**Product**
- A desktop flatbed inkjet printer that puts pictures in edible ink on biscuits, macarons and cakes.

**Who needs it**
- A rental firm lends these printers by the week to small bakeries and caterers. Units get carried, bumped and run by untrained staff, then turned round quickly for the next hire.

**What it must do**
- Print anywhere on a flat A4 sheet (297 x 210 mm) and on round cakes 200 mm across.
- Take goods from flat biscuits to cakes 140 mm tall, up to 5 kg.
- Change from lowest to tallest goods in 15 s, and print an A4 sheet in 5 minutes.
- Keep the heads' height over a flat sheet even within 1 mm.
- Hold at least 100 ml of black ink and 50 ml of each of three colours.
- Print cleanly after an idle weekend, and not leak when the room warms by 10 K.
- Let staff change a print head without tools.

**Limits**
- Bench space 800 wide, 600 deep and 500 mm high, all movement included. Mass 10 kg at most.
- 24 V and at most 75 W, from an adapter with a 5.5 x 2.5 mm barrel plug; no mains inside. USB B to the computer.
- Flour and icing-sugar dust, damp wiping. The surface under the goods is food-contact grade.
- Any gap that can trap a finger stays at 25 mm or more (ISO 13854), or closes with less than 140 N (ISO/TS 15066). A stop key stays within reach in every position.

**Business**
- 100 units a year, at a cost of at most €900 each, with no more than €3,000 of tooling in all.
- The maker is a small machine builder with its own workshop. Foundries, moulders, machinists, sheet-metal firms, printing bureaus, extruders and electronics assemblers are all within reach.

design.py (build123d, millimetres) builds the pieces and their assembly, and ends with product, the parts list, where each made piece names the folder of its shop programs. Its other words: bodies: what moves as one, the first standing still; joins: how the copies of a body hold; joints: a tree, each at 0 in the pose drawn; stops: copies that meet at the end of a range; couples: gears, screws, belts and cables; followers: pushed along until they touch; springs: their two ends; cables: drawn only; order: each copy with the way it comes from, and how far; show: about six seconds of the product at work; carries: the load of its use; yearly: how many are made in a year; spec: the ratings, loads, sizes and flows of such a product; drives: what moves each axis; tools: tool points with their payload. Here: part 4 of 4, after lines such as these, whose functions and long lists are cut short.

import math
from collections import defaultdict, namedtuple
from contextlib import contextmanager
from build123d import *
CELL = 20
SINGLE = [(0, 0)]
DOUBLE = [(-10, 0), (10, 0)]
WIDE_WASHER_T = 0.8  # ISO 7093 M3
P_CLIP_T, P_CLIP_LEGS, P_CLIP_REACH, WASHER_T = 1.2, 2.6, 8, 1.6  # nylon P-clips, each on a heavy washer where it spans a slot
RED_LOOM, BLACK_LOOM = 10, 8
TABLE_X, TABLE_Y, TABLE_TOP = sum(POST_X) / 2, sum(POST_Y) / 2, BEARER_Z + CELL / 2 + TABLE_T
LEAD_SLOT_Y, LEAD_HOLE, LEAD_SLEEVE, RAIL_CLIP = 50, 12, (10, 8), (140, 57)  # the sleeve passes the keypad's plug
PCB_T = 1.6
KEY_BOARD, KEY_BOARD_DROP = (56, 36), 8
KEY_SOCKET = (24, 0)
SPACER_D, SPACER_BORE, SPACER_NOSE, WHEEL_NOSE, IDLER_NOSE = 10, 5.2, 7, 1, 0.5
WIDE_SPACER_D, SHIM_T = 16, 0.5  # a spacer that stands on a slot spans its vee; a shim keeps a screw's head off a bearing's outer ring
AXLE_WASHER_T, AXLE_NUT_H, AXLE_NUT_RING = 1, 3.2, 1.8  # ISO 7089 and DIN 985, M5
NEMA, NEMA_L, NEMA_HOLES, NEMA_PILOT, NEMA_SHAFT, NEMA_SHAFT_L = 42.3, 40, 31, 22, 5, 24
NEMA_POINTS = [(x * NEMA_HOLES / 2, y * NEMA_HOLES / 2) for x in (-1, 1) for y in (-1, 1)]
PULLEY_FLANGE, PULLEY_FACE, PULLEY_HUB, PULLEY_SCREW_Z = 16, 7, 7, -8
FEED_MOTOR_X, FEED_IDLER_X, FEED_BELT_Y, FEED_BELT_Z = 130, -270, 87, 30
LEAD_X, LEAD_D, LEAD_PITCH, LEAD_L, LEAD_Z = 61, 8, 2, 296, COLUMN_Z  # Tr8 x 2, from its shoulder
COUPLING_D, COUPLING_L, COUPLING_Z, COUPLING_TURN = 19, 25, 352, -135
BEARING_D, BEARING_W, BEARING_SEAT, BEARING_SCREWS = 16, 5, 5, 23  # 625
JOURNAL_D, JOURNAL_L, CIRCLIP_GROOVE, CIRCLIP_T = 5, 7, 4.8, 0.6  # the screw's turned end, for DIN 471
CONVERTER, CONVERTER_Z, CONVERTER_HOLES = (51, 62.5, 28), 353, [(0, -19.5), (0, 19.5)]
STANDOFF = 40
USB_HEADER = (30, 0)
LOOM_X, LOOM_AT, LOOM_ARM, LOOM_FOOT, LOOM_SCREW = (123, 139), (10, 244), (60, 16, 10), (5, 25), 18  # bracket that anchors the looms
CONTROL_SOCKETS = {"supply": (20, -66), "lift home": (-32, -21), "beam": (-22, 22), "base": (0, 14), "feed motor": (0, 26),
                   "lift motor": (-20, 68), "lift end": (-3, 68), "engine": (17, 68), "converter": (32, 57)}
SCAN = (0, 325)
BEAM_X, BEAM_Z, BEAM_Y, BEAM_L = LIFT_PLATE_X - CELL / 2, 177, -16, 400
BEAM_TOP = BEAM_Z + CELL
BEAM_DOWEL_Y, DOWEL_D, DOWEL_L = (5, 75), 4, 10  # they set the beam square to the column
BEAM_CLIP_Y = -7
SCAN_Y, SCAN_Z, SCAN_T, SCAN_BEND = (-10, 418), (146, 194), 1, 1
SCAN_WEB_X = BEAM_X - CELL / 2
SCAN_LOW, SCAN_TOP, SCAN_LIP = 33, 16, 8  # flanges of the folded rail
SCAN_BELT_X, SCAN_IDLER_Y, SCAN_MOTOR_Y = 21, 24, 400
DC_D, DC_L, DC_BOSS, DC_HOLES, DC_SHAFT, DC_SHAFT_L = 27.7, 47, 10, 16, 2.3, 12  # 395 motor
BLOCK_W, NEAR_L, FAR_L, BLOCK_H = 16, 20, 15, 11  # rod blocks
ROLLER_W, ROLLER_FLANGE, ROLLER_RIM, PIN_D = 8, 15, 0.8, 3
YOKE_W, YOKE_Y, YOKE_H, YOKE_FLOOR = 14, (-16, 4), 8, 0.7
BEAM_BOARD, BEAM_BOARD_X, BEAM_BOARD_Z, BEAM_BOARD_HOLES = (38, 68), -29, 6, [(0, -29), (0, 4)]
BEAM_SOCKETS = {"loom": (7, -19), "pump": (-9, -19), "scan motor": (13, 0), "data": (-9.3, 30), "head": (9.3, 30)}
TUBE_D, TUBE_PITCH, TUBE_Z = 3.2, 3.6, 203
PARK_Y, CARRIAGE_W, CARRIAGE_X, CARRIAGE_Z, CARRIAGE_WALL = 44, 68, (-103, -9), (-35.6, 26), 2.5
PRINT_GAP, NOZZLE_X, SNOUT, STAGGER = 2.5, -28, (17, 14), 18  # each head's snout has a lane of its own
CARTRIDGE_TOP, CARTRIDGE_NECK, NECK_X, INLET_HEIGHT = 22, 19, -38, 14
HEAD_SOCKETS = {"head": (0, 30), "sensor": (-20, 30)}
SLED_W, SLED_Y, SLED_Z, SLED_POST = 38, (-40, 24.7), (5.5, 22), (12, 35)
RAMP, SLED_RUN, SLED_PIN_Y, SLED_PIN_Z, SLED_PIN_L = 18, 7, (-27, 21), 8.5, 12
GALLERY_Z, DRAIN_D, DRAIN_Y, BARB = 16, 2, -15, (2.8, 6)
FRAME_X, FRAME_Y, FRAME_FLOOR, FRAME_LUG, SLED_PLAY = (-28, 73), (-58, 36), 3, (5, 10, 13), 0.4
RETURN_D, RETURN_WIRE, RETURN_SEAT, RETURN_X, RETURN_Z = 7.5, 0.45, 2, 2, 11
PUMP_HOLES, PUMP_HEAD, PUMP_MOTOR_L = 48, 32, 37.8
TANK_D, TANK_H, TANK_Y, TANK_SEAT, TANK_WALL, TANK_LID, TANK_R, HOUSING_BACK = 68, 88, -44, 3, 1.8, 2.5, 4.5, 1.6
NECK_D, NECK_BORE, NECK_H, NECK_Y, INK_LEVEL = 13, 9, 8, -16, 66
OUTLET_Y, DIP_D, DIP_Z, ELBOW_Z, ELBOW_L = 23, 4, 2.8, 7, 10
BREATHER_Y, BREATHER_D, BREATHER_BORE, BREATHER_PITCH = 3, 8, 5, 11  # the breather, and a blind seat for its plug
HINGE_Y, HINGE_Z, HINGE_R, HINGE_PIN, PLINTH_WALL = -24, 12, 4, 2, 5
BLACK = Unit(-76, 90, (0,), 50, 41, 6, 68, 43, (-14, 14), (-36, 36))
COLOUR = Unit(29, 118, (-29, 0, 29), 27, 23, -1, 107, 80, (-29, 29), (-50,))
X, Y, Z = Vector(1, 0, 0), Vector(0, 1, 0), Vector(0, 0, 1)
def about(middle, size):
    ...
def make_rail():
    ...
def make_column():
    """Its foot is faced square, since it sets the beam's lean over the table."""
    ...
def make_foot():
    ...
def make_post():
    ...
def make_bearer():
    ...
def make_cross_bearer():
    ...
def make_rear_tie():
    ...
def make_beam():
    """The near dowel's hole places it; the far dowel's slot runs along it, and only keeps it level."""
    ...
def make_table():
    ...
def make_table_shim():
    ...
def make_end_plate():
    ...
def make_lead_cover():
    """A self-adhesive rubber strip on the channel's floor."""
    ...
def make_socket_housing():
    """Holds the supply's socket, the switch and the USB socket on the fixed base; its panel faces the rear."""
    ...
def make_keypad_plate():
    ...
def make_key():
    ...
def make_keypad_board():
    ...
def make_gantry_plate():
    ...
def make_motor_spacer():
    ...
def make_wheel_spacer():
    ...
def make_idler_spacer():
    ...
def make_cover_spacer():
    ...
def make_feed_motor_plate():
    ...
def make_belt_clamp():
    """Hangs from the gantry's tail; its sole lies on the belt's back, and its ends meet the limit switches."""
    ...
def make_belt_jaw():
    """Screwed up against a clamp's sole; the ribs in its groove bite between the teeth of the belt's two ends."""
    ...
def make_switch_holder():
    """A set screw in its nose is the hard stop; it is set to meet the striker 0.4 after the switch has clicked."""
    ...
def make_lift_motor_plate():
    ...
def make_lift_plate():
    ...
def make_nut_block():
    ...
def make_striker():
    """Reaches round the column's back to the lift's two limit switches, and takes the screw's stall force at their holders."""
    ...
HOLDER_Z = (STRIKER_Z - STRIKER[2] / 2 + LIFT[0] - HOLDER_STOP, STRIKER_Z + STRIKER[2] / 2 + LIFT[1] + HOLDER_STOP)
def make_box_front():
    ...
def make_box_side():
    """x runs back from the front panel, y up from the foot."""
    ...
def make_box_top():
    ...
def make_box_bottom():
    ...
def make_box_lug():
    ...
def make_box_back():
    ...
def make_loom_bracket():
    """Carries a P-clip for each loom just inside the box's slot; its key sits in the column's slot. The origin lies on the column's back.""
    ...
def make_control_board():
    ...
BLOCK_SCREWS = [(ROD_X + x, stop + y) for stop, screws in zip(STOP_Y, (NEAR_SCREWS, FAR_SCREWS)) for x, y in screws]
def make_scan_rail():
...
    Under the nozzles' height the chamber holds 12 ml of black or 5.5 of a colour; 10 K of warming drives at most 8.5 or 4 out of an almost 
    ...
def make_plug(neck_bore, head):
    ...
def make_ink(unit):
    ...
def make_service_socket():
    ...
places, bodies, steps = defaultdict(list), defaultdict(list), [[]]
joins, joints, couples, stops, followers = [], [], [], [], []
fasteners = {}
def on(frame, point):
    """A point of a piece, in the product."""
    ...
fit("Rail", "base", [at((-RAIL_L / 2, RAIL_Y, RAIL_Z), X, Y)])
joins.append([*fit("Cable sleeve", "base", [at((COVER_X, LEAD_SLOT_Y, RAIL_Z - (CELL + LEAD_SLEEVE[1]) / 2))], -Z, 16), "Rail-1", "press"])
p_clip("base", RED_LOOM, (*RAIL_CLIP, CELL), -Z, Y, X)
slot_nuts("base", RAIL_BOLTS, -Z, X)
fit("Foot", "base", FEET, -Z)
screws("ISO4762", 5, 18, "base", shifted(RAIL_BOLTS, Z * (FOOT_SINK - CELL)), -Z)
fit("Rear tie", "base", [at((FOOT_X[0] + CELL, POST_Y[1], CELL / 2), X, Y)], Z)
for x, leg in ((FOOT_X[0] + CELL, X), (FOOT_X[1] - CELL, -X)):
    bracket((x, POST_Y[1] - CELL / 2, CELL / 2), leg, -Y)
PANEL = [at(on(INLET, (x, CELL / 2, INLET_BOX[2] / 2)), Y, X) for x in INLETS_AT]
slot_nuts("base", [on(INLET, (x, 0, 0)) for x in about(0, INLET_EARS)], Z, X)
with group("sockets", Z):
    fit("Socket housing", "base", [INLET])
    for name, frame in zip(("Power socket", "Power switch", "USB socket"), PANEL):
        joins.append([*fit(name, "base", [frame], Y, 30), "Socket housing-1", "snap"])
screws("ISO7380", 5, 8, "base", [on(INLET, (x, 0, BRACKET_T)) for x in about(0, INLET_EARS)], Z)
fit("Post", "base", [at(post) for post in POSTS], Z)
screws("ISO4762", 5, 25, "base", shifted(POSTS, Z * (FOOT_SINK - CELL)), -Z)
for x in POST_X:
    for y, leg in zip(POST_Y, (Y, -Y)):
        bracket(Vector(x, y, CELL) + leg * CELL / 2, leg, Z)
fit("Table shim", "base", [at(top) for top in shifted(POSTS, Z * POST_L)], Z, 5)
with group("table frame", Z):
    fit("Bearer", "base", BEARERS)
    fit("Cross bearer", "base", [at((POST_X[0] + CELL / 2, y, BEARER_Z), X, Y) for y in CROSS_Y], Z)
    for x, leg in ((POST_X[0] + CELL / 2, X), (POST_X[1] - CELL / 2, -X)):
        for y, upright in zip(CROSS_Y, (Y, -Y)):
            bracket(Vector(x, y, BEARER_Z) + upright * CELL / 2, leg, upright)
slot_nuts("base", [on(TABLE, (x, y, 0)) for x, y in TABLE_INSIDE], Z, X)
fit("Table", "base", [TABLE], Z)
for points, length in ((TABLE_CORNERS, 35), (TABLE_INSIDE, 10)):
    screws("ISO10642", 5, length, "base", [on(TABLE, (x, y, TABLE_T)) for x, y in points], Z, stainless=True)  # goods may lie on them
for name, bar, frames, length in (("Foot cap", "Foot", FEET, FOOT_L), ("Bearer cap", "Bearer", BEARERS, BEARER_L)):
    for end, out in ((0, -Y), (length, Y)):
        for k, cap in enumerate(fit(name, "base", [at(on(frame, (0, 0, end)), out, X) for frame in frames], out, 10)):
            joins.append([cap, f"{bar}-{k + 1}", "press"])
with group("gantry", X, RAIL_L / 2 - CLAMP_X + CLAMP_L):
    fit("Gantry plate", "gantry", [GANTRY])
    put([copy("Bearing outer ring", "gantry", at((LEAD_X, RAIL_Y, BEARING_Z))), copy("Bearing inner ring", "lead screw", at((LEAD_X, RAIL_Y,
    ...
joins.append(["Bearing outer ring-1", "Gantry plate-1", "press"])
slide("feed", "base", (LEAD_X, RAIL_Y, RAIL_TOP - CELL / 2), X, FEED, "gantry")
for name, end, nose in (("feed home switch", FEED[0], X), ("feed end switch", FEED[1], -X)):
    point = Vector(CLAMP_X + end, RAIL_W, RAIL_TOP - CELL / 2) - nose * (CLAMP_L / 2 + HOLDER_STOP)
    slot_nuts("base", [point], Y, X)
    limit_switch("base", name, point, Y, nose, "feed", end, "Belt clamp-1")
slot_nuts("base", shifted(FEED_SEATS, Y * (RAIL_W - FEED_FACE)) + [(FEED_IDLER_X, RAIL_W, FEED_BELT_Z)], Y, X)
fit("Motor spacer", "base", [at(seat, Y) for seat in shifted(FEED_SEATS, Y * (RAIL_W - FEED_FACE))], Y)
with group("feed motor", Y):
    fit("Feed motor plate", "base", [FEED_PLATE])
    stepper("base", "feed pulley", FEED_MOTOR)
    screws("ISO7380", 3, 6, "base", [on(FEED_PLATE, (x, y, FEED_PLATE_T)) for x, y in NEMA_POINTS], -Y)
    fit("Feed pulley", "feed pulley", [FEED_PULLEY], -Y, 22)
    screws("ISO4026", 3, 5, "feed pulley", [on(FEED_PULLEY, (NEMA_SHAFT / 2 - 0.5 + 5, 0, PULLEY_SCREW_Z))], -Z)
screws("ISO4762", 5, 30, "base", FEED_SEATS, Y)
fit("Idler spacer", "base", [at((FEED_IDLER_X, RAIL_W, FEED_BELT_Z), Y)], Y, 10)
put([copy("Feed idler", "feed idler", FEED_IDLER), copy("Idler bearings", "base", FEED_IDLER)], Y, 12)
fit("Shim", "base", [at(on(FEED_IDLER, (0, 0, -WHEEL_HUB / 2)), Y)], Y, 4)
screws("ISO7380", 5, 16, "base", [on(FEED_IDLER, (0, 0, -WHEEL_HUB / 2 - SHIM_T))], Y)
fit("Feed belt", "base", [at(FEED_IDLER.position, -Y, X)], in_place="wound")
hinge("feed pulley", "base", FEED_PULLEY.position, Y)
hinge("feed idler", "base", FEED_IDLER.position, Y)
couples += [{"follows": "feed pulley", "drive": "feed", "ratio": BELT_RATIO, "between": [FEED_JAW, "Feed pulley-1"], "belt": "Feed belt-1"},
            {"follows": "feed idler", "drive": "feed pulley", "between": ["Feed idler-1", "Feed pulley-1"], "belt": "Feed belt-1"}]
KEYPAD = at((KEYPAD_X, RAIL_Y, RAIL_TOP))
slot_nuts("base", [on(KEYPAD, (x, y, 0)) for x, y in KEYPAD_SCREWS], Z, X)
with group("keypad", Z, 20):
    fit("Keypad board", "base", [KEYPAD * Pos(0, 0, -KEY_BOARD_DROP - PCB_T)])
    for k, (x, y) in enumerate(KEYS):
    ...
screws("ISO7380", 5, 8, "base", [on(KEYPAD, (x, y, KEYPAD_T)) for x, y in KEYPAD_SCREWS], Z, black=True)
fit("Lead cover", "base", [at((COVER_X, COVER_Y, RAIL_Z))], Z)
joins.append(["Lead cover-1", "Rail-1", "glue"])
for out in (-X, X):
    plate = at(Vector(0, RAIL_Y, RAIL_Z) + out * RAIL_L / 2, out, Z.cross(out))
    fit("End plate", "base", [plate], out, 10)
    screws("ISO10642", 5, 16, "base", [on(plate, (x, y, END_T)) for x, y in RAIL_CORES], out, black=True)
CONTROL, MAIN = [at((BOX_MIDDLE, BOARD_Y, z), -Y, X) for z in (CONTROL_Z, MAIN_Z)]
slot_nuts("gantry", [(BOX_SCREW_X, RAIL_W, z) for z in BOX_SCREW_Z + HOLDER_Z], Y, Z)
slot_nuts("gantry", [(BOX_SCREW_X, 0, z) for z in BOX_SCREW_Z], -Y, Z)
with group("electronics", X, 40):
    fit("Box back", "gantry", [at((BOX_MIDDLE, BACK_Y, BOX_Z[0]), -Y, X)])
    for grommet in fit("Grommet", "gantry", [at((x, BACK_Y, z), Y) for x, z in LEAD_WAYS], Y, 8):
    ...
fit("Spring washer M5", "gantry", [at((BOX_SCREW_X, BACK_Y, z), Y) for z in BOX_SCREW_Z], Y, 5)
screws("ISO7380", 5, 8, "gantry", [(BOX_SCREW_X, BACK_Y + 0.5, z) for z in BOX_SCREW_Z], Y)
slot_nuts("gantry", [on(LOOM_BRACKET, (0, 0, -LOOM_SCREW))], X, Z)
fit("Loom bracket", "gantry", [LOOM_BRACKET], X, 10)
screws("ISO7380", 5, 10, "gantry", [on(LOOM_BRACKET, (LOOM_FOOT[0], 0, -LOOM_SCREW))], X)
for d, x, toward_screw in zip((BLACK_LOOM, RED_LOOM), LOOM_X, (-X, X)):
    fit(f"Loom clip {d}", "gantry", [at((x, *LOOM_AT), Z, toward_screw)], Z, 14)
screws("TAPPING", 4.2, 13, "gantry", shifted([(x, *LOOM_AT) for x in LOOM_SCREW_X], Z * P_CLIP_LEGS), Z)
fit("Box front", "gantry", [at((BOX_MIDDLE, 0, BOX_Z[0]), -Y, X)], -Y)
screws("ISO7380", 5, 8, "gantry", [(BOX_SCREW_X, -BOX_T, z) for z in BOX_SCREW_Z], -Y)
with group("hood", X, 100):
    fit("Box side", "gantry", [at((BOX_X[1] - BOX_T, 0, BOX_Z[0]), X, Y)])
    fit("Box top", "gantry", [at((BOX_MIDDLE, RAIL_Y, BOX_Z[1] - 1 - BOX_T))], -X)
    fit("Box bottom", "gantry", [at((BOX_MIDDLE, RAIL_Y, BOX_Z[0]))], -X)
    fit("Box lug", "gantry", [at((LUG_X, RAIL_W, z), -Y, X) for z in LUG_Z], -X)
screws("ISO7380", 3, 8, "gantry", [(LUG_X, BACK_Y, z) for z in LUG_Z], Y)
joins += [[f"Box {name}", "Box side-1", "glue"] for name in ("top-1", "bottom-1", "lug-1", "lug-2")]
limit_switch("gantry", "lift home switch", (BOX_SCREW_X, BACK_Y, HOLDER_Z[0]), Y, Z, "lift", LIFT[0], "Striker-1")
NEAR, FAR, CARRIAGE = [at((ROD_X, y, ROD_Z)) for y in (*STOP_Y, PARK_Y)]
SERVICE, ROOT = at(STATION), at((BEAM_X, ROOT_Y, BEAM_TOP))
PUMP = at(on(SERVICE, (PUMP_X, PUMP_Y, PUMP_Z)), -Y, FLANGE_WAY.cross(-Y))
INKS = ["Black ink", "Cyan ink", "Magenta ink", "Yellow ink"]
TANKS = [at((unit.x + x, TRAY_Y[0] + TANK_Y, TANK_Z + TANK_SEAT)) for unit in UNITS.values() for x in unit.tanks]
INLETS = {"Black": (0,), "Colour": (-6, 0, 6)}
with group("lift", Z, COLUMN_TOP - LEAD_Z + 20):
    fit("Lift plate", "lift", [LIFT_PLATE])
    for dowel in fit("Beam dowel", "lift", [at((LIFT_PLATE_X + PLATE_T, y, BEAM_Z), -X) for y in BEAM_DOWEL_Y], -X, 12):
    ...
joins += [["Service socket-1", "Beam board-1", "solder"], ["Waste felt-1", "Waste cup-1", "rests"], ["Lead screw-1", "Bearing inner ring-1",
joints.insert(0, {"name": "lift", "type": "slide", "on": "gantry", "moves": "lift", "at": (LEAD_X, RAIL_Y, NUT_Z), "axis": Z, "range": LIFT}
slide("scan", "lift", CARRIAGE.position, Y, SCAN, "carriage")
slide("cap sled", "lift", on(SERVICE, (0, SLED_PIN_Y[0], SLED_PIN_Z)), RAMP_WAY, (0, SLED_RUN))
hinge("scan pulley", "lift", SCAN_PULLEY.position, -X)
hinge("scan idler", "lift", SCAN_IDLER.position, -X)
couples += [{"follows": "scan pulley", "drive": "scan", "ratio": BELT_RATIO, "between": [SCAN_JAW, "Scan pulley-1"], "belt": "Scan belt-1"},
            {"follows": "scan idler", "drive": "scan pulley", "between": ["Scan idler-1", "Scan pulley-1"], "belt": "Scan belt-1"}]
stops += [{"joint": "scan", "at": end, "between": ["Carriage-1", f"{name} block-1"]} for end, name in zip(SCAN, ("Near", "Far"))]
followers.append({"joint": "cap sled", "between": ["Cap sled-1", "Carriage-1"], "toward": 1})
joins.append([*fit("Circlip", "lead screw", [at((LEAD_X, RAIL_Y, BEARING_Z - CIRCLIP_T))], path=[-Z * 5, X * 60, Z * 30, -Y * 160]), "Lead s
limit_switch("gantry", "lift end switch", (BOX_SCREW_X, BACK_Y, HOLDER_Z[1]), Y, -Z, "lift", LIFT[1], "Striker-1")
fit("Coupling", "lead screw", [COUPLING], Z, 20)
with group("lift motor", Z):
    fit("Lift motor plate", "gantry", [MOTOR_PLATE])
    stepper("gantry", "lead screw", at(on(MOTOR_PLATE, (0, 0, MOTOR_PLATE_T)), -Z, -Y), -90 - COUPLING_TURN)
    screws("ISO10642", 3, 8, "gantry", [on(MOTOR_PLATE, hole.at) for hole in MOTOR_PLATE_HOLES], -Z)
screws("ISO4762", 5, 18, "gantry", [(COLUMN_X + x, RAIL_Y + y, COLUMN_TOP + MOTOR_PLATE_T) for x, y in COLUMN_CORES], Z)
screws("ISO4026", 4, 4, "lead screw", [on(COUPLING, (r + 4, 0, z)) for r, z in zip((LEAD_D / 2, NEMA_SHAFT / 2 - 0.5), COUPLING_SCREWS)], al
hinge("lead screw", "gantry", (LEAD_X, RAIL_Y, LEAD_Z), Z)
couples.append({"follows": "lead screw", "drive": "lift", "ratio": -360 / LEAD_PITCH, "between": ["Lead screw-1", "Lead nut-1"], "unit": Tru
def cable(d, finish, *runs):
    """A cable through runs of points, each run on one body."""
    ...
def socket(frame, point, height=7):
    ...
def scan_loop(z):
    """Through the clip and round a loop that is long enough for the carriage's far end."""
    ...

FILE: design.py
def ink_tube(k, tank, inlet, finish):
    """From a tank along the scan rail's top to the clip, round the loop that the carriage draws, and down to a cartridge."""
    start = on(tank, (0, OUTLET_Y + ELBOW_L, TANK_H + TANK_LID + ELBOW_Z))
    lane, low, z = SCAN_WEB_X - SCAN_TOP + 2 + (TUBE_D + 0.1) * k, SCAN_Z[1] + TUBE_D / 2 + 0.1, TUBE_Z + (3 - k) * TUBE_PITCH
    side = math.copysign(1, lane - start.X)
    run = [(x, -14.5, BEAM_TOP + 2) for x in (start.X + side * 12, lane - side * 10)] if abs(lane - start.X) > 30 else []
    end = on(CARRIAGE, (NECK_X - 5.7, inlet, INLET_HEIGHT))
    return cable(TUBE_D, finish,
                 ("lift", start, start + Y * 9, *run, (lane, -6, start.Z), (lane, 6, low), (lane, 82, low), *scan_loop(z)),
                 ("carriage", (-80, 78, z - 3), (-88, 60, z - 4), (-91 + 3 * k, 40 - 2 * (3 - k), 193), (-84 + 3 * k, 36, 179 - k), (-66, end.Y, end.Z), end))


CORD, GREY, RED = "black rubber", "#8a8d90 plastic", "#b3261e plastic"
PLUG = {name: socket(CONTROL, point) for name, point in CONTROL_SOCKETS.items()}
BEAM_PLUG = {name: socket(ROOT * Pos(BEAM_BOARD_X, 0, BEAM_BOARD_Z), point, 2.5) for name, point in BEAM_SOCKETS.items()}
HEAD_BOARD_AT, = places["Head board"]
SPLICE = Vector(158, RAIL_CLIP[1], 11)  # taped break-outs at the red loom's ends; every branch ends in a plug or in push-on tabs
BOX_SPLICE = Vector(LOOM_X[1], 24, 250)
BLACK_IN_BOX, RED_IN_BOX = [Vector(x, *LOOM_AT) + Z * (P_CLIP_T + d / 2) for x, d in zip(LOOM_X, (BLACK_LOOM, RED_LOOM))]
RED_ON_RAIL = Vector(*RAIL_CLIP, CELL - WASHER_T - P_CLIP_T - RED_LOOM / 2)
BLACK_ON_BEAM = Vector(BEAM_X, BEAM_CLIP_Y, BEAM_TOP + WASHER_T + P_CLIP_T + BLACK_LOOM / 2)

# 24 V 3.75 A from a desktop adapter, by the socket and switch on the base and the red loom, to the control board, fused there at 4 A; 3.1 A at peak.
# 5 V 0.5 A from that board's converter. The board's relay switches the 24 V drive rail, which feeds both stepper drivers, the pump and the engine supply.
# 32 V 2 A from the engine supply to the engine board, which takes 1.4 A at peak and makes the heads' firing voltage and the sensor's 3.3 V.
# Feed stepper, 1.2 A: first A4988, by the red loom. Each A4988 wears its heat sink.
# Lift stepper: second A4988, set to 0.25 A, by its own lead. Its 0.07 N m gives 64 N at the nut, or 101 N with a well-greased screw,
# so with its own 25 N of weight the lift stalls on a hand or a tin at 126 N at most, under the 140 N that ISO/TS 15066 allows on a finger.
# Scan motor, 0.36 A and 1 A at peak: the engine board's bridge, by the engine link, the black loom and the beam board.
# Pump, 0.2 A: the control board's MOSFET, by the black loom and the beam board.
# Heads and strip sensor: the engine board, by the pale data lead, the beam board, the flat cable and the head board. USB reaches that board by the red loom.
# Engine link: the controller reads the engine's feed-motor outputs through dividers, steps the gantry to suit,
# and answers with the feed encoder's two channels and the paper sensor's line at 3.3 V.
# Feed switches and three keys: the controller's inputs, by the red loom. Lift switches: its inputs, each by its own lead.
# The start key pulls the relay in, and the relay holds itself through the red stop key's closed contact. That key, or a broken wire,
# drops it without the controller: all three axes, the heads and the pump lose their supply until start is pressed again.
cables = [
    # supply and USB on the base
    cable(2, RED, ("base", on(PANEL[0], (3, 0, -20)), (17, 300, 35), (27, 294, 35), (36, 301, 35), on(PANEL[1], (-3, 0, -18)))),
    *[cable(d, finish, ("base", start, (start.X, 292, 33), (start.X + 4, 255, 8), (x, 200, 3), (x + 30, 158, 3), (150 + x / 5, 112, 3), (160 + x / 5, 80, 5), SPLICE))
      for d, finish, x, start in ((2, CORD, 70, on(PANEL[0], (-3, 0, -20))), (2, RED, 82, on(PANEL[1], (3, 0, -18))), (4, GREY, 100, on(PANEL[2], (0, 0, -20))))],
    # in the box
    *[cable(2, finish, ("gantry", BOX_SPLICE, (150 + pole, 24, 238), (160 + pole, 22, 210), (160 + pole, 21, 168), PLUG["supply"] + X * pole)) for pole, finish in ((-2, RED), (2, CORD))],
    *[cable(3.5, CORD, ("gantry", BOX_SPLICE, (140, 25, PLUG[name].Z), PLUG[name])) for name in ("base", "feed motor")],
    cable(4, GREY, ("gantry", BOX_SPLICE, (146, 22, 262), (164, 16, 296), (170, 18, 336), socket(MAIN, USB_HEADER))),
    *[cable(1.6, finish, ("gantry", PLUG["converter"] + Z * pole, (170, 25 - pole, 286), (x + 6, 32, 302), (x, 56, 306), (x, 70, 314), (x, 71, 322.7))) for x, pole, finish in ((158, 1.2, RED), (149, -1.2, CORD))],
    *[cable(1.6, finish, ("gantry", (x, 71, 322.7), (x, 68, 314), (x, 52, 309), (x, 34, 308.5), (118 + pole, 25, 313), socket(MAIN, (-20 + pole, -28)))) for x, pole, finish in ((122, 0, RED), (131, 3, CORD))],
    cable(3, GREY, ("gantry", PLUG["engine"], PLUG["engine"] + (0, -9, 6), (159, 22, 314), socket(MAIN, (20, -28)))),
    # lift motor and switches
    cable(4, CORD, ("gantry", (86.2, 40, 425.5), (93, 40, 420), (93, 40, 408), (89.5, 40, 399), (91.5, 39, 391.5), (98, 36, 388.6), (106, 28, 384), (107, 20, 368), (108, 18, 312), (116, 22, 296), PLUG["lift motor"])),
    cable(2, CORD, ("gantry", (96, 94.2, HOLDER_Z[0] - 1.3), (100, 94, 116), (110, 95, 119), (122, 92, 132), (124, 82, 135), (124, 70, 135), (118, 42, 137), (110, 26, 150), (108, 22, 185), PLUG["lift home"])),
    cable(2, CORD, ("gantry", (96, 94.2, HOLDER_Z[1] + 1.3), (102, 94, 340), (118, 96, 334), (128, 95, 314), (128, 84, 304), (128, 74, 303), (130, 56, 302), (135, 36, 302), (137, 24, 298), PLUG["lift end"])),
    # red and black loom, with a bight under the rail that the gantry draws out, and its leads there
    cable(RED_LOOM, "#4a1713 plastic", ("gantry", BOX_SPLICE, RED_IN_BOX + Y * 6, RED_IN_BOX - Y * 6, (141, -6, 248), (154, -17, 224)),
          ("base", (219, -28, 72), (221, -32, 36), (208, -37, 13), (181, -41, 6), (147, -26, 6), (119, -1, 6), (105, 22, 6), (107, 44, 8), (120, 55, 11), RED_ON_RAIL - X * 7, RED_ON_RAIL + X * 7, SPLICE)),
    cable(3.5, CORD, ("base", SPLICE, (172, 66, 7), (168, 84, 4), (140, 94, 4), (110, 98, 4), (88, 116, 12), (88, 138, 26), (104.8, 139.5, 30))),
    cable(2, CORD, ("base", SPLICE, (178, 64, 10), (191, 86, 14), (192, 90, 34), (180, 90, 43), (156, 91, 45), (146, 92, 55), (138.3, 92.2, 58))),
    cable(2, CORD, ("base", SPLICE, (170, 65, 5), (164, 82, 2), (130, 88, 2), (96, 72, 4), (80, 54, 12), (64, 50, 23), (-225, 50, 23), (-240, 54, 15), (-254, 78, 13), (-262, 98, 22), (-263, 97, 38), (-256.3, 92.2, 42))),
    cable(3, GREY, ("base", SPLICE, (168, 53, 11), (176, 50, 15), (177, 50, 22), (177, 50, 32), (170, 50, 36.4), (-196, 50, 36.4), (-207, 48, 42), (-214, 42, 52), socket(KEYPAD * Pos(0, 0, -KEY_BOARD_DROP - PCB_T), KEY_SOCKET, 2))),
    # black spiral loom, with its slack in a wide bight behind the tanks, and the leads from the beam board
    cable(BLACK_LOOM, "#121214 plastic", ("gantry", PLUG["beam"], (121, 24, 246), BLACK_IN_BOX + Y * 6, BLACK_IN_BOX - Y * 6, (123, -6, 246), (117, -10, 229), (105, -10, 209)),
          ("lift", (99, -10, 189), (102, -10, 168), (112, -10, 147), (114, -10, 126), (104, -10, 107), (85, -10, 100), (66, -10, 107), (56, -10, 126), (61, -10, 146), (73, -10, 162),
           (76, -9.5, 180), (67, -8, 197), BLACK_ON_BEAM + X * 8, BLACK_ON_BEAM - X * 7)),
    cable(3.5, CORD, ("lift", BLACK_ON_BEAM - X * 7, (24, -5, 204), (19, 5, 205), (18, 12, 207), BEAM_PLUG["loom"])),
    cable(2.5, CORD, ("lift", BEAM_PLUG["pump"], (5, 10, 207.5), (13, 3, 205), (10, -9, 202), (8, -13, 190), (8, -13, 178), (8, -13, 160), (8, -13, 148), (7, -7, 140.5), (6.5, 2, 139.5), (6, 60, 139.5), (11, 75, 135), (19, 78, 127), on(PUMP, (0, 0, -PUMP_MOTOR_L)))),
    cable(2.5, CORD, ("lift", BEAM_PLUG["scan motor"], (27, 55, 208), (32, 68, 206), (39, 73, 198), (40, 84, 194), (40, 378, 194), (42, 388, 189), (51, 387, 176), (62, 384, 160), (78, 383, 152), (86, 387, 153), (82, 391, 158))),
    # head data: the pale lead, the flat cable along the tubes, and the sensor's lead
    cable(2.2, "#d9dcde plastic", ("gantry", socket(MAIN, (-30, 4), 4), (110, 25, 340), (112, 27, 312), (118, 40, 303), (121, 84, 303), (119, 100, 292), (110, 106, 240), (92, 106, 226)),
          ("lift", (70, 104, 270), (55, 102, 269), (47, 102, 250), (48, 102, 224), (34, 100, 209), (12, 97, 208), (3, 88, 207.3), (1.7, 79, 207.1), BEAM_PLUG["data"])),
    cable(0.4, "#d9dcde plastic", ("lift", BEAM_PLUG["head"], (22, 80, 205), *scan_loop(TUBE_Z - TUBE_PITCH)),
          ("carriage", (-80, 78, 196.5), (-88, 60, 195.5), (-84, 46, 192), (-78, 44, 182), (-50, 44, 180), (-24, 44, 188), (-11, 44, 196), (-6.5, 44, 196), socket(HEAD_BOARD_AT, HEAD_SOCKETS["head"], 1))),
    cable(3, CORD, ("carriage", socket(HEAD_BOARD_AT, HEAD_SOCKETS["sensor"], 2), (-3, 33, 189), (3, 40, 186), (9, 44, 179), (17, 44, 178))),
    # ink, and the way from the caps through the pump to the waste cup
    *[ink_tube(k, tank, inlet, finish) for k, (tank, inlet, finish) in enumerate(zip(
        TANKS, [y + dy for y, inlets in zip(POCKETS, INLETS.values()) for dy in inlets], ("#2b2c2e plastic", "#3c4446 plastic", "#4d4448 plastic", "#b8423c plastic")))],
    cable(TUBE_D, "clear", ("cap sled", on(SERVICE, (LANES[0], SLED_Y[0] - BARB[1], GALLERY_Z)), (-36, -7, 114.5)), ("lift", (-27, -12.5, 118), (6, -12.5, 118), (16, -7, 116.5), (18.3, 3, 115.8), on(PUMP, (0, -8, 24)))),
    cable(TUBE_D, "clear", ("lift", on(PUMP, (0, 8, 24)), (29.5, 3, 127), (25, -6, 126), (14, -10, 124), (-56, -10, 123), (-67, -5, 118), (-71, 4, 115), (-71, 15, 115))),
]


def copies(name, piece):
    return [place * piece for place in places[name]]


if __name__ == "__main__":
    assembly = Compound(children=[
        *copies("Rail", make_rail()),  # Rail
        *copies("Cable sleeve", make_ring(LEAD_SLEEVE[0], LEAD_HOLE + 0.2, LEAD_SLEEVE[1])),  # Cable sleeve
        *copies("Slot nut M4", make_slot_nut(4)),  # Slot nut M4
        *copies("Heavy washer M4", make_ring(4.3, 12, WASHER_T)),  # Heavy washer M4
        *copies("Loom clip 10", make_p_clip(RED_LOOM)),  # Loom clip 10
        *copies("Slot nut", make_slot_nut(5)),  # Slot nut
        *copies("Foot", make_foot()),  # Foot
        *copies("Rear tie", make_rear_tie()),  # Rear tie
        *copies("Corner bracket", make_corner_bracket()),  # Corner bracket
        *copies("Socket housing", make_socket_housing()),  # Socket housing
        *copies("Power socket", make_power_socket()),  # Power socket
        *copies("Power switch", make_rocker()),  # Power switch
        *copies("USB socket", make_usb_socket()),  # USB socket
        *copies("Post", make_post()),  # Post
        *copies("Table shim", make_table_shim()),  # Table shim
        *copies("Bearer", make_bearer()),  # Bearer
        *copies("Cross bearer", make_cross_bearer()),  # Cross bearer
        *copies("Table", make_table()),  # Table
        *copies("Foot cap", make_end_cap(DOUBLE)),  # Foot cap
        *copies("Bearer cap", make_end_cap(SINGLE)),  # Bearer cap
        *copies("Gantry plate", make_gantry_plate()),  # Gantry plate
        *copies("Bearing outer ring", make_ring(8.7, BEARING_D, BEARING_W)),  # Bearing outer ring
        *copies("Bearing inner ring", make_ring(JOURNAL_D, 8.4, BEARING_W)),  # Bearing inner ring
        *copies("Wide washer M3", make_ring(3.2, 9, WIDE_WASHER_T)),  # Wide washer M3
        *copies("Column", make_column()),  # Column
        *copies("Wheel spacer", make_wheel_spacer()),  # Wheel spacer
        *copies("Wheel tyre", make_wheel_tyre()),  # Wheel tyre
        *copies("Wheel bearings", make_wheel_bearings()),  # Wheel bearings
        *copies("Shim", make_ring(5.1, SPACER_NOSE, SHIM_T)),  # Shim
        *copies("Washer M5", make_ring(5.3, 10, AXLE_WASHER_T)),  # Washer M5
        *copies("Lock nut M5", make_nut(5, 8, AXLE_NUT_H, AXLE_NUT_RING)),  # Lock nut M5
        *copies("Eccentric", make_eccentric()),  # Eccentric
        *copies("Belt clamp", make_belt_clamp()),  # Belt clamp
        *copies("Belt jaw", make_belt_jaw()),  # Belt jaw
        *copies("Lock nut M3", make_nut(3, 5.5, 2.4, 1.6)),  # Lock nut M3
        *copies("Switch holder", make_switch_holder()),  # Switch holder
        *copies("Insert M3", make_insert()),  # Insert M3
        *copies("Limit switch", make_switch_case()),  # Limit switch
        *copies("Switch plunger", make_switch_plunger()),  # Switch plunger
        *copies("Motor spacer", make_motor_spacer()),  # Motor spacer
        *copies("Feed motor plate", make_feed_motor_plate()),  # Feed motor plate
        *copies("Stepper caps", make_stepper_caps()),  # Stepper caps
        *copies("Stepper stator", make_stepper_stator()),  # Stepper stator
        *copies("Stepper shaft", make_stepper_shaft()),  # Stepper shaft
        *copies("Feed pulley", make_pulley(NEMA_SHAFT, PULLEY_HUB)),  # Feed pulley
        *copies("Idler spacer", make_idler_spacer()),  # Idler spacer
        *copies("Feed idler", make_pulley(9)),  # Feed idler
        *copies("Idler bearings", make_wheel_bearings(9)),  # Idler bearings
        *copies("Feed belt", make_belt(FEED_MOTOR_X - FEED_IDLER_X)),  # Feed belt
        *copies("Keypad board", make_keypad_board()),  # Keypad board
        *copies("Tact switch", make_tact_body()),  # Tact switch
        *copies("Tact button", make_tact_button()),  # Tact button
        *copies("Key", make_key()),  # Key
        *copies("Stop switch", make_tact_body()),  # Stop switch
        *copies("Stop button", make_tact_button()),  # Stop button
        *copies("Stop key", make_key()),  # Stop key
        *copies("Keypad plate", make_keypad_plate()),  # Keypad plate
        *copies("Lead cover", make_lead_cover()),  # Lead cover
        *copies("End plate", make_end_plate()),  # End plate
        *copies("Grommet", make_grommet()),  # Grommet
        *copies("Box back", make_box_back()),  # Box back
        *copies("Engine supply", make_converter()),  # Engine supply
        *copies("Standoff", make_standoff()),  # Standoff
        *copies("Control board", make_control_board()),  # Control board
        *copies("Engine board", make_main_board()),  # Engine board
        *copies("Spring washer M5", make_ring(5.3, 10, 0.5)),  # Spring washer M5
        *copies("Loom bracket", make_loom_bracket()),  # Loom bracket
        *copies("Loom clip 8", make_p_clip(BLACK_LOOM)),  # Loom clip 8
        *copies("Box front", make_box_front()),  # Box front
        *copies("Box side", make_box_side()),  # Box side
        *copies("Box top", make_box_top()),  # Box top
        *copies("Box bottom", make_box_bottom()),  # Box bottom
        *copies("Box lug", make_box_lug()),  # Box lug
        *copies("Circlip", make_circlip()),  # Circlip
        *copies("Lift plate", make_lift_plate()),  # Lift plate
        *copies("Beam dowel", make_dowel(DOWEL_D, DOWEL_L)),  # Beam dowel
        *copies("Nut block", make_nut_block()),  # Nut block
        *copies("Lead screw", make_lead_screw()),  # Lead screw
        *copies("Lead nut", make_lead_nut()),  # Lead nut
        *copies("Striker", make_striker()),  # Striker
        *copies("Tray", make_tray()),  # Tray
        *copies("Clinch nut M3", make_clinch_nut()),  # Clinch nut M3
        *copies("Waste cup", make_waste_cup()),  # Waste cup
        *copies("Waste felt", make_waste_felt()),  # Waste felt
        *copies("Beam", make_beam()),  # Beam
        *copies("Service frame", make_service_frame()),  # Service frame
        *copies("Cap sled", make_cap_sled()),  # Cap sled
        *copies("Nozzle cap", make_nozzle_cap()),  # Nozzle cap
        *copies("Cap pad", make_cap_pad()),  # Cap pad
        *copies("Vent pad", make_vent_pad()),  # Vent pad
        *copies("Sled pin", make_grooved_pin(PIN_D, SLED_PIN_L, (0.5, FRAME_LUG[0]))),  # Sled pin
        *copies("Sled spring", make_sled_spring()),  # Sled spring
        *copies("Wiper", make_wiper()),  # Wiper
        *copies("Pump", make_pump()),  # Pump
        *copies("Black housing", make_black_housing()),  # Black housing
        *copies("Black tank", make_tank(BLACK)),  # Black tank
        *copies("Black ink", make_ink(BLACK)),  # Black ink
        *copies("Fill plug", make_plug(NECK_BORE, NECK_D)),  # Fill plug
        *copies("Air plug", make_plug(BREATHER_BORE, BREATHER_D)),  # Air plug
        *copies("Black deck", make_black_deck()),  # Black deck
        *copies("Black lid", make_black_lid()),  # Black lid
        *copies("Hinge pin", make_grooved_pin(HINGE_PIN, 16, (0.5, 8))),  # Hinge pin
        *copies("Colour housing", make_colour_housing()),  # Colour housing
        *copies("Colour tank", make_tank(COLOUR)),  # Colour tank
        *copies("Cyan ink", make_ink(COLOUR)),  # Cyan ink
        *copies("Magenta ink", make_ink(COLOUR)),  # Magenta ink
        *copies("Yellow ink", make_ink(COLOUR)),  # Yellow ink
        *copies("Colour deck", make_colour_deck()),  # Colour deck
        *copies("Colour lid", make_colour_lid()),  # Colour lid
        *copies("Scan rail", make_scan_rail()),  # Scan rail
        *copies("Scan motor", make_dc_motor()),  # Scan motor
        *copies("Scan motor shaft", make_dc_shaft()),  # Scan motor shaft
        *copies("Scan pulley", make_pulley(DC_SHAFT - 0.02, flange=ROLLER_FLANGE)),  # Scan pulley
        *copies("Far block", make_far_block()),  # Far block
        *copies("Guide rod", make_guide_rod()),  # Guide rod
        *copies("Carriage", make_carriage()),  # Carriage
        *copies("Carriage bush", make_bush()),  # Carriage bush
        *copies("Magnet", make_magnet()),  # Magnet
        *copies("Strip sensor", make_strip_sensor()),  # Strip sensor
        *copies("Head board", make_head_board()),  # Head board
        *copies("Contact block", make_contact_block()),  # Contact block
        *copies("Black cartridge", make_cartridge(INLETS["Black"], LANES[0])),  # Black cartridge
        *copies("Latch", make_latch()),  # Latch
        *copies("Colour cartridge", make_cartridge(INLETS["Colour"], LANES[1])),  # Colour cartridge
        *copies("Carriage lid", make_carriage_lid()),  # Carriage lid
        *copies("Tube bail", make_tube_bail()),  # Tube bail
        *copies("Near block", make_near_block()),  # Near block
        *copies("Strip spring", make_strip_spring()),  # Strip spring
        *copies("Idler yoke", make_idler_yoke()),  # Idler yoke
        *copies("Scan idler", make_scan_idler()),  # Scan idler
        *copies("Idler pin", make_dowel(PIN_D, YOKE_W)),  # Idler pin
        *copies("Idler spring", make_idler_spring()),  # Idler spring
        *copies("Washer M3", make_ring(3.2, 7, 0.5)),  # Washer M3
        *copies("Tube clip", make_tube_clip()),  # Tube clip
        *copies("Scan belt", make_belt(SCAN_MOTOR_Y - SCAN_IDLER_Y)),  # Scan belt
        *copies("Encoder strip", make_encoder_strip()),  # Encoder strip
        *copies("Side wall", make_side_wall()),  # Side wall
        *copies("Beam board", make_beam_board()),  # Beam board
        *copies("Service socket", make_service_socket()),  # Service socket
        *copies("Root cover", make_root_cover()),  # Root cover
        *copies("Cover spacer", make_cover_spacer()),  # Cover spacer
        *copies("Beam cover", make_beam_cover()),  # Beam cover
        *copies("Coupling", make_coupling()),  # Coupling
        *copies("Lift motor plate", make_lift_motor_plate()),  # Lift motor plate
        *copies("Button screw M3x4", make_screw("ISO7380", 3, 4)),  # Button screw M3x4
        *copies("Button screw M3x6", make_screw("ISO7380", 3, 6)),  # Button screw M3x6
        *copies("Button screw M3x6 black", make_screw("ISO7380", 3, 6)),  # Button screw M3x6 black
        *copies("Button screw M3x8", make_screw("ISO7380", 3, 8)),  # Button screw M3x8
        *copies("Button screw M4x8", make_screw("ISO7380", 4, 8)),  # Button screw M4x8
        *copies("Button screw M5x6", make_screw("ISO7380", 5, 6)),  # Button screw M5x6
        *copies("Button screw M5x8", make_screw("ISO7380", 5, 8)),  # Button screw M5x8
        *copies("Button screw M5x8 black", make_screw("ISO7380", 5, 8)),  # Button screw M5x8 black
        *copies("Button screw M5x10", make_screw("ISO7380", 5, 10)),  # Button screw M5x10
        *copies("Button screw M5x16", make_screw("ISO7380", 5, 16)),  # Button screw M5x16
        *copies("Button screw M5x30", make_screw("ISO7380", 5, 30)),  # Button screw M5x30
        *copies("Cap screw M3x12", make_screw("ISO4762", 3, 12)),  # Cap screw M3x12
        *copies("Cap screw M3x40", make_screw("ISO4762", 3, 40)),  # Cap screw M3x40
        *copies("Cap screw M4x16", make_screw("ISO4762", 4, 16)),  # Cap screw M4x16
        *copies("Cap screw M5x8 black", make_screw("ISO4762", 5, 8)),  # Cap screw M5x8 black
        *copies("Cap screw M5x18", make_screw("ISO4762", 5, 18)),  # Cap screw M5x18
        *copies("Cap screw M5x25", make_screw("ISO4762", 5, 25)),  # Cap screw M5x25
        *copies("Cap screw M5x30", make_screw("ISO4762", 5, 30)),  # Cap screw M5x30
        *copies("Countersunk screw M3x8", make_screw("ISO10642", 3, 8)),  # Countersunk screw M3x8
        *copies("Countersunk screw M3x8 black", make_screw("ISO10642", 3, 8)),  # Countersunk screw M3x8 black
        *copies("Countersunk screw M5x10", make_screw("ISO10642", 5, 10)),  # Countersunk screw M5x10
        *copies("Countersunk screw M5x10 stainless", make_screw("ISO10642", 5, 10)),  # Countersunk screw M5x10 stainless
        *copies("Countersunk screw M5x14", make_screw("ISO10642", 5, 14)),  # Countersunk screw M5x14
        *copies("Countersunk screw M5x16", make_screw("ISO10642", 5, 16)),  # Countersunk screw M5x16
        *copies("Countersunk screw M5x16 black", make_screw("ISO10642", 5, 16)),  # Countersunk screw M5x16 black
        *copies("Countersunk screw M5x20", make_screw("ISO10642", 5, 20)),  # Countersunk screw M5x20
        *copies("Countersunk screw M5x35 stainless", make_screw("ISO10642", 5, 35)),  # Countersunk screw M5x35 stainless
        *copies("Pan screw M2.5x4", make_screw("ISO7045", 2.5, 4)),  # Pan screw M2.5x4
        *copies("Set screw M3x5", make_screw("ISO4026", 3, 5)),  # Set screw M3x5
        *copies("Set screw M3x8", make_screw("ISO4026", 3, 8)),  # Set screw M3x8
        *copies("Set screw M4x4", make_screw("ISO4026", 4, 4)),  # Set screw M4x4
        *copies("Tapping screw 2.2x6.5", make_screw("TAPPING", 2.2, 6.5)),  # Tapping screw 2.2x6.5
        *copies("Tapping screw 2.2x13", make_screw("TAPPING", 2.2, 13)),  # Tapping screw 2.2x13
        *copies("Tapping screw 2.9x9.5", make_screw("TAPPING", 2.9, 9.5)),  # Tapping screw 2.9x9.5
        *copies("Tapping screw 2.9x9.5 black", make_screw("TAPPING", 2.9, 9.5)),  # Tapping screw 2.9x9.5 black

        *copies("Tapping screw 2.9x13 black", make_screw("TAPPING", 2.9, 13)),  # Tapping screw 2.9x13 black
        *copies("Tapping screw 2.9x25", make_screw("TAPPING", 2.9, 25)),  # Tapping screw 2.9x25
        *copies("Tapping screw 4.2x13", make_screw("TAPPING", 4.2, 13)),  # Tapping screw 4.2x13
    ])


def made(material, finish, *names, **more):
    return {name: {"folder": name.lower().replace(" ", "_"), "material": material, "finish": finish} | more for name in names}


def bought(what, material, finish, grams, threads=(), **more):
    return {"bought": what, "material": material, "finish": finish, "grams": grams} | ({"threads": threads} if threads else {}) | more


def thread(d, start, end):
    return {"male": False, "d": d, "pitch": {2.5: 0.45, 3: 0.5, 4: 0.7, 5: 0.8}[d], "from": start, "to": end}


BLACK_PLASTIC, BLUE_PLASTIC, WHITE_PLASTIC = "#17181b plastic", "#5b8fe8 plastic", "#eceef0 plastic"
STEPPER = "stepper motor NEMA 17, 40 long, with lead socket, 0.42 N m, 1.5 A"
SCAN_DRIVE = "brushed DC carriage motor, size 395, 32 V 12 W, 5000 rpm, shaft 2.3"
LEAD = "lead screw Tr8 x 2, 303 long, end machined for a 625 bearing, with flanged brass nut"
WHEEL = "mini V wheel 15.2 x 8.8 on two MR105 ball bearings"
IDLER = "idler pulley GT2, 20 teeth, on ball bearings, bore 5"
LIMIT = "limit microswitch 20 x 10 with pin plunger and 2.8 push-on tabs, 5 A"
TACT = "tact switch 6 x 6 x 7.3, square head, 12 V 50 mA"
STOP_TACT = "tact switch 6 x 6 x 7.3, normally closed, square head, 12 V 50 mA"

product = {
    "name": "Food flatbed inkjet printer",
    "yearly": 100,
    "pieces": {
        **made("aluminium 6063-T6", "aluminium", "Rail", "Column", "Foot", "Post", "Bearer", "Cross bearer", "Rear tie", "Beam"),
        **made("aluminium 6061-T6", "aluminium", "Gantry plate", "Lift plate", "Feed motor plate", "Nut block", "Striker", "Motor spacer", "Wheel spacer", "Idler spacer", "Cover spacer"),
        **made("aluminium 6061-T6", "black anodised aluminium", "Lift motor plate"),
        **made("aluminium 5052-H32", "aluminium", "Box back", "Tray", "Table shim"),
        **made("galvanised steel DX51D", "zinc steel", "Scan rail"),
        **made("hardened shaft steel", "chrome", "Guide rod"),
        **made("stainless steel 304", "stainless steel", "Idler spring", "Sled spring", "Tube bail"),
        **made("stainless spring steel 301", "stainless steel", "Strip spring", flexible=True),
        **made("acrylic", WHITE_PLASTIC, "Box front", "Box side", "Box top", "Box bottom", "Box lug"),
        **made("ABS", WHITE_PLASTIC, "Table", "Beam cover"),  # the table in a food-contact grade
        **made("acetal (POM)", WHITE_PLASTIC, "Scan idler"),
        **made("PETG", BLACK_PLASTIC, "End plate", "Keypad plate", "Belt clamp", "Belt jaw", "Switch holder", "Loom bracket", "Near block", "Idler yoke", "Root cover",
               "Carriage", "Carriage lid", "Service frame", "Waste cup", "Side wall", "Black housing", "Colour housing", "Black deck", "Colour deck", "Socket housing"),
        **made("resin", BLACK_PLASTIC, "Cap sled"),
        **made("PETG", "#55585c plastic", "Tube clip"),
        **made("PETG", BLUE_PLASTIC, "Latch", "Black lid", "Colour lid"),
        **made("PETG", WHITE_PLASTIC, "Key", "Far block"),
        **made("PETG", "#c8502e plastic", "Stop key", folder="key"),
        **made("rubber EPDM", "black rubber", "Lead cover", "Wiper"),
        **made("foam", "black rubber", "Nozzle cap", "Vent pad"),  # closed-cell EPDM sponge
        **made("felt", "white felt", "Cap pad", "Waste felt"),
        **made("FR4", "black", "Control board", "Keypad board", "Beam board", "Head board"),
        "Stepper caps": bought(STEPPER, "aluminium", "aluminium", 53, [thread(3, (x, y, 0), (x, y, -4.5)) for x, y in NEMA_POINTS]),
        "Stepper stator": bought(STEPPER, "steel", "black paint", 223),
        "Stepper shaft": bought(STEPPER, "steel", "steel", 4),
        "Scan motor": bought(SCAN_DRIVE, "steel", "zinc steel", 95, [thread(2.5, (x, 0, 0), (x, 0, -4)) for x in about(0, DC_HOLES)]),
        "Scan motor shaft": bought(SCAN_DRIVE, "steel", "steel", 0.6),
        "Lead screw": bought(LEAD, "stainless steel", "steel", 90),
        "Lead nut": bought(LEAD, "brass", "brass", 12),
        "Coupling": bought("helical shaft coupling 19 x 25, bores 5 and 8", "aluminium", "aluminium", 14, [thread(4, (r, 0, z), (COUPLING_D / 2, 0, z)) for r, z in zip((LEAD_D / 2, NEMA_SHAFT / 2), COUPLING_SCREWS)]),
        "Circlip": bought("circlip DIN 471, 5 x 0.6", "spring steel", "blackened steel", 0.1),
        "Bearing inner ring": {"bought": "BEARING 625"},
        "Bearing outer ring": {"bought": "BEARING 625"},
        "Wheel tyre": bought(WHEEL, "acetal", BLACK_PLASTIC, 1.2),
        "Wheel bearings": bought(WHEEL, "steel", "steel", 3),
        "Shim": bought("shim washer 5 x 7 x 0.5", "steel", "steel", 0.1),
        "Eccentric": bought("eccentric spacer for mini V wheels, bore 5", "stainless steel", "stainless steel", 4),
        "Feed pulley": bought("GT2 timing pulley, 20 teeth, bore 5, with one set screw hole", "aluminium", "aluminium", 6, [thread(3, (NEMA_SHAFT / 2, 0, PULLEY_SCREW_Z), (PULLEY_FLANGE / 2, 0, PULLEY_SCREW_Z))]),
        "Scan pulley": bought("timing pulley GT2, 20 teeth, 6 mm belt, press bore 2.3", "aluminium", "aluminium", 3),
        "Feed idler": bought(IDLER, "aluminium", "aluminium", 2),
        "Idler bearings": bought(IDLER, "steel", "steel", 2.5),
        "Feed belt": bought("open timing belt GT2, 6 wide, cut 840 long", "rubber", "black rubber", 7, flexible=True),
        "Scan belt": bought("open timing belt GT2, 6 wide, cut 792 long", "rubber", "black rubber", 7, flexible=True),
        "Carriage bush": bought("sintered bronze bush 8 x 12 x 12", "sintered bronze", "bronze", 5),
        "Limit switch": bought(LIMIT, "PBT", BLACK_PLASTIC, 1.5),
        "Switch plunger": bought(LIMIT, "PBT", "red plastic", 0.1),
        "Tact switch": bought(TACT, "PBT", BLACK_PLASTIC, 0.2),
        "Tact button": bought(TACT, "PBT", BLACK_PLASTIC, 0.05),
        "Stop switch": bought(STOP_TACT, "PBT", BLACK_PLASTIC, 0.2),
        "Stop button": bought(STOP_TACT, "PBT", BLACK_PLASTIC, 0.05),
        "Power socket": bought("snap-in DC power socket 5.5 x 2.5, 24 V 5 A", "PA6", BLACK_PLASTIC, 3),
        "Power switch": bought("snap-in rocker switch 19 x 13, 24 V 6 A", "PA6", BLACK_PLASTIC, 4),
        "USB socket": bought("snap-in keystone socket USB B", "ABS", BLACK_PLASTIC, 6),
        "Engine supply": bought("caged DC converter, 24 V to 32 V 2 A, 64 W, with screw terminals", "aluminium", "aluminium", 130, [thread(3, (x, y, 0), (x, y, 2)) for x, y in CONVERTER_HOLES]),
        "Engine board": bought("inkjet printer main board, 32 V 45 W at peak, with USB header and two H-bridges", "FR4", "green paint", 45),
        "Grommet": bought("rubber grommet for a hole of 20 in sheet of 2, bore 15", "rubber", "black rubber", 1.5, flexible=True),
        "Cable sleeve": bought("rubber cable sleeve for a hole of 12, bore 10, 8 long", "rubber", "black rubber", 0.4),
        **{f"Loom clip {d}": bought(f"nylon P-clip {d} mm, 10 wide, M4, black", "PA6", BLACK_PLASTIC, 0.8, flexible=True) for d in (BLACK_LOOM, RED_LOOM)},
        "Standoff": bought("hexagon standoff M3 x 40, nylon, female at both ends", "PA6", WHITE_PLASTIC, 1.1, [thread(3, (0, 0, 0), (0, 0, 8)), thread(3, (0, 0, STANDOFF), (0, 0, STANDOFF - 8))]),
        "Service socket": bought("board socket, 4 ways, pitch 4.2", "PA6", WHITE_PLASTIC, 2),
        "Black cartridge": bought("thermal inkjet print head, black, tube fed", "PP", BLACK_PLASTIC, 33),
        "Colour cartridge": bought("thermal inkjet print head, three colours, tube fed", "PP", BLACK_PLASTIC, 36),
        "Contact block": bought("block of 8 sprung leaf contacts, gold plated, surface mount, 0.5 N each", "PBT", BLACK_PLASTIC, 0.5),
        "Magnet": {"bought": "MAGNET 6x3"},
        "Strip sensor": bought("optical quadrature fork sensor, 150 lines an inch, 3.3 V", "PC", BLACK_PLASTIC, 1.5),
        "Encoder strip": bought("encoder strip, 150 lines an inch, 6 wide", "PET", "clear", 0.7, flexible=True),
        "Pump": bought("peristaltic pump with motor, 24 V 4 W, 2 mm tube", "PP", "#3a3c40 plastic", 95),
        "Fill plug": bought("hollow silicone tank plug 9 with grip", "silicone", "black rubber", 0.9),
        "Air plug": bought("hollow silicone tank plug 5 with grip", "silicone", "black rubber", 0.3),
        "Black tank": bought("clear food-grade refill ink tank with air chamber, 130 ml", "copolyester", "clear", 69),
        "Colour tank": bought("clear food-grade refill ink tank with air chamber, 65 ml", "copolyester", "clear", 48),
        **{name: bought("edible ink", "liquid ink", colour, 122 if name == INKS[0] else 59, prop=True) for name, colour in zip(INKS, ("#0c0d10 plastic", "#10231f plastic", "#24101a plastic", "#4a120c plastic"))},
        **{name: bought(f"hammer nut with leaf spring for profile 20, slot 6, M{d}, steel", "steel", "zinc steel", 1, [thread(d, (0, 0, 1.3), (0, 0, -3.1))]) for name, d in (("Slot nut", 5), ("Slot nut M4", 4))},
        "Corner bracket": bought("die-cast corner bracket 20 x 20 for profile 20", "aluminium", "aluminium", 6),
        "Foot cap": bought("end cap for profile 20 x 40", "PP", BLACK_PLASTIC, 2.3),
        "Bearer cap": bought("end cap for profile 20 x 20", "PP", BLACK_PLASTIC, 1.2),
        "Lock nut M5": bought("nylon-insert lock nut DIN 985 M5, 5 high", "steel", "zinc steel", 1.3, [thread(5, (0, 0, 0), (0, 0, AXLE_NUT_H))]),
        "Washer M5": {"bought": "ISO7089 M5"},
        "Lock nut M3": {"bought": "ISO10511 M3"},
        "Insert M3": {"bought": "INSERT M3x4"},
        "Clinch nut M3": {"bought": "CLINCH M3"},
        "Spring washer M5": {"bought": "DIN137 M5"},
        "Heavy washer M4": bought("heavy washer DIN 7349 M4, 12 x 1.6", "steel", "zinc steel", 1.2),
        "Wide washer M3": bought("wide washer ISO 7093 M3, 9 x 0.8", "steel", "zinc steel", 0.35),
        "Washer M3": {"bought": "ISO7089 M3"},
        "Sled pin": bought("grooved pin 3 x 12, grooves at one end, ISO 8741", "stainless steel", "stainless steel", 0.7),
        "Beam dowel": {"bought": "ISO2338 4x10"},
        "Idler pin": {"bought": "ISO2338 3x14"},
        "Hinge pin": bought("grooved pin 2 x 16, grooves at one end, ISO 8741", "stainless steel", "stainless steel", 0.4),
        **fasteners,
    },
    "bodies": bodies,
    "joins": joins,
    "joints": joints,
    "stops": stops,
    "couples": couples,
    "followers": followers,
    "springs": [{"copy": "Idler spring-1", "from": ["lift", on(NEAR, (BELT_DX, -NEAR_L, 0))], "to": ["lift", on(NEAR, (BELT_DX, SPRING_FLOOR, 0))]},
                {"copy": "Sled spring-1", "from": ["lift", on(SERVICE, (RETURN_X, RETURN_Y[0], RETURN_Z))], "to": ["cap sled", on(SERVICE, (RETURN_X, RETURN_Y[1], RETURN_Z))]}],
    "cables": cables,
    "order": steps[0],
    "drives": [{"joint": "feed", "by": ["Stepper caps-1", "Stepper shaft-1"], "rated": 26, "peak": 50, "speed": 80},
               {"joint": "lift", "by": ["Stepper caps-2", "Stepper shaft-2"], "rated": 38, "peak": 64, "speed": 15},
               {"joint": "scan", "by": ["Scan motor-1", "Scan motor shaft-1"], "rated": 3.2, "peak": 9, "speed": 800}],
    "tools": [{"on": "Carriage-1", "at": (NOZZLE_X, PARK_Y, TABLE_TOP + PRINT_GAP), "payload_kg": 0.07}],
    "carries": [{"on": ["Table-1"], "newtons": 50}],
    "show": [{"move": {"lift": 90, "feed": -100}, "seconds": 1.4},
             *[{"move": {"scan": SCAN[1] - 15 if k % 2 == 0 else 40, "feed": -100 + 75 * k}, "seconds": 0.65} for k in range(5)],
             {"move": {"scan": 0, "feed": 0, "lift": 0}, "seconds": 1.4}],
    "spec": {"size": [570, 530, 430], "grams": 8500, "volts": 24, "watts": 75},
}
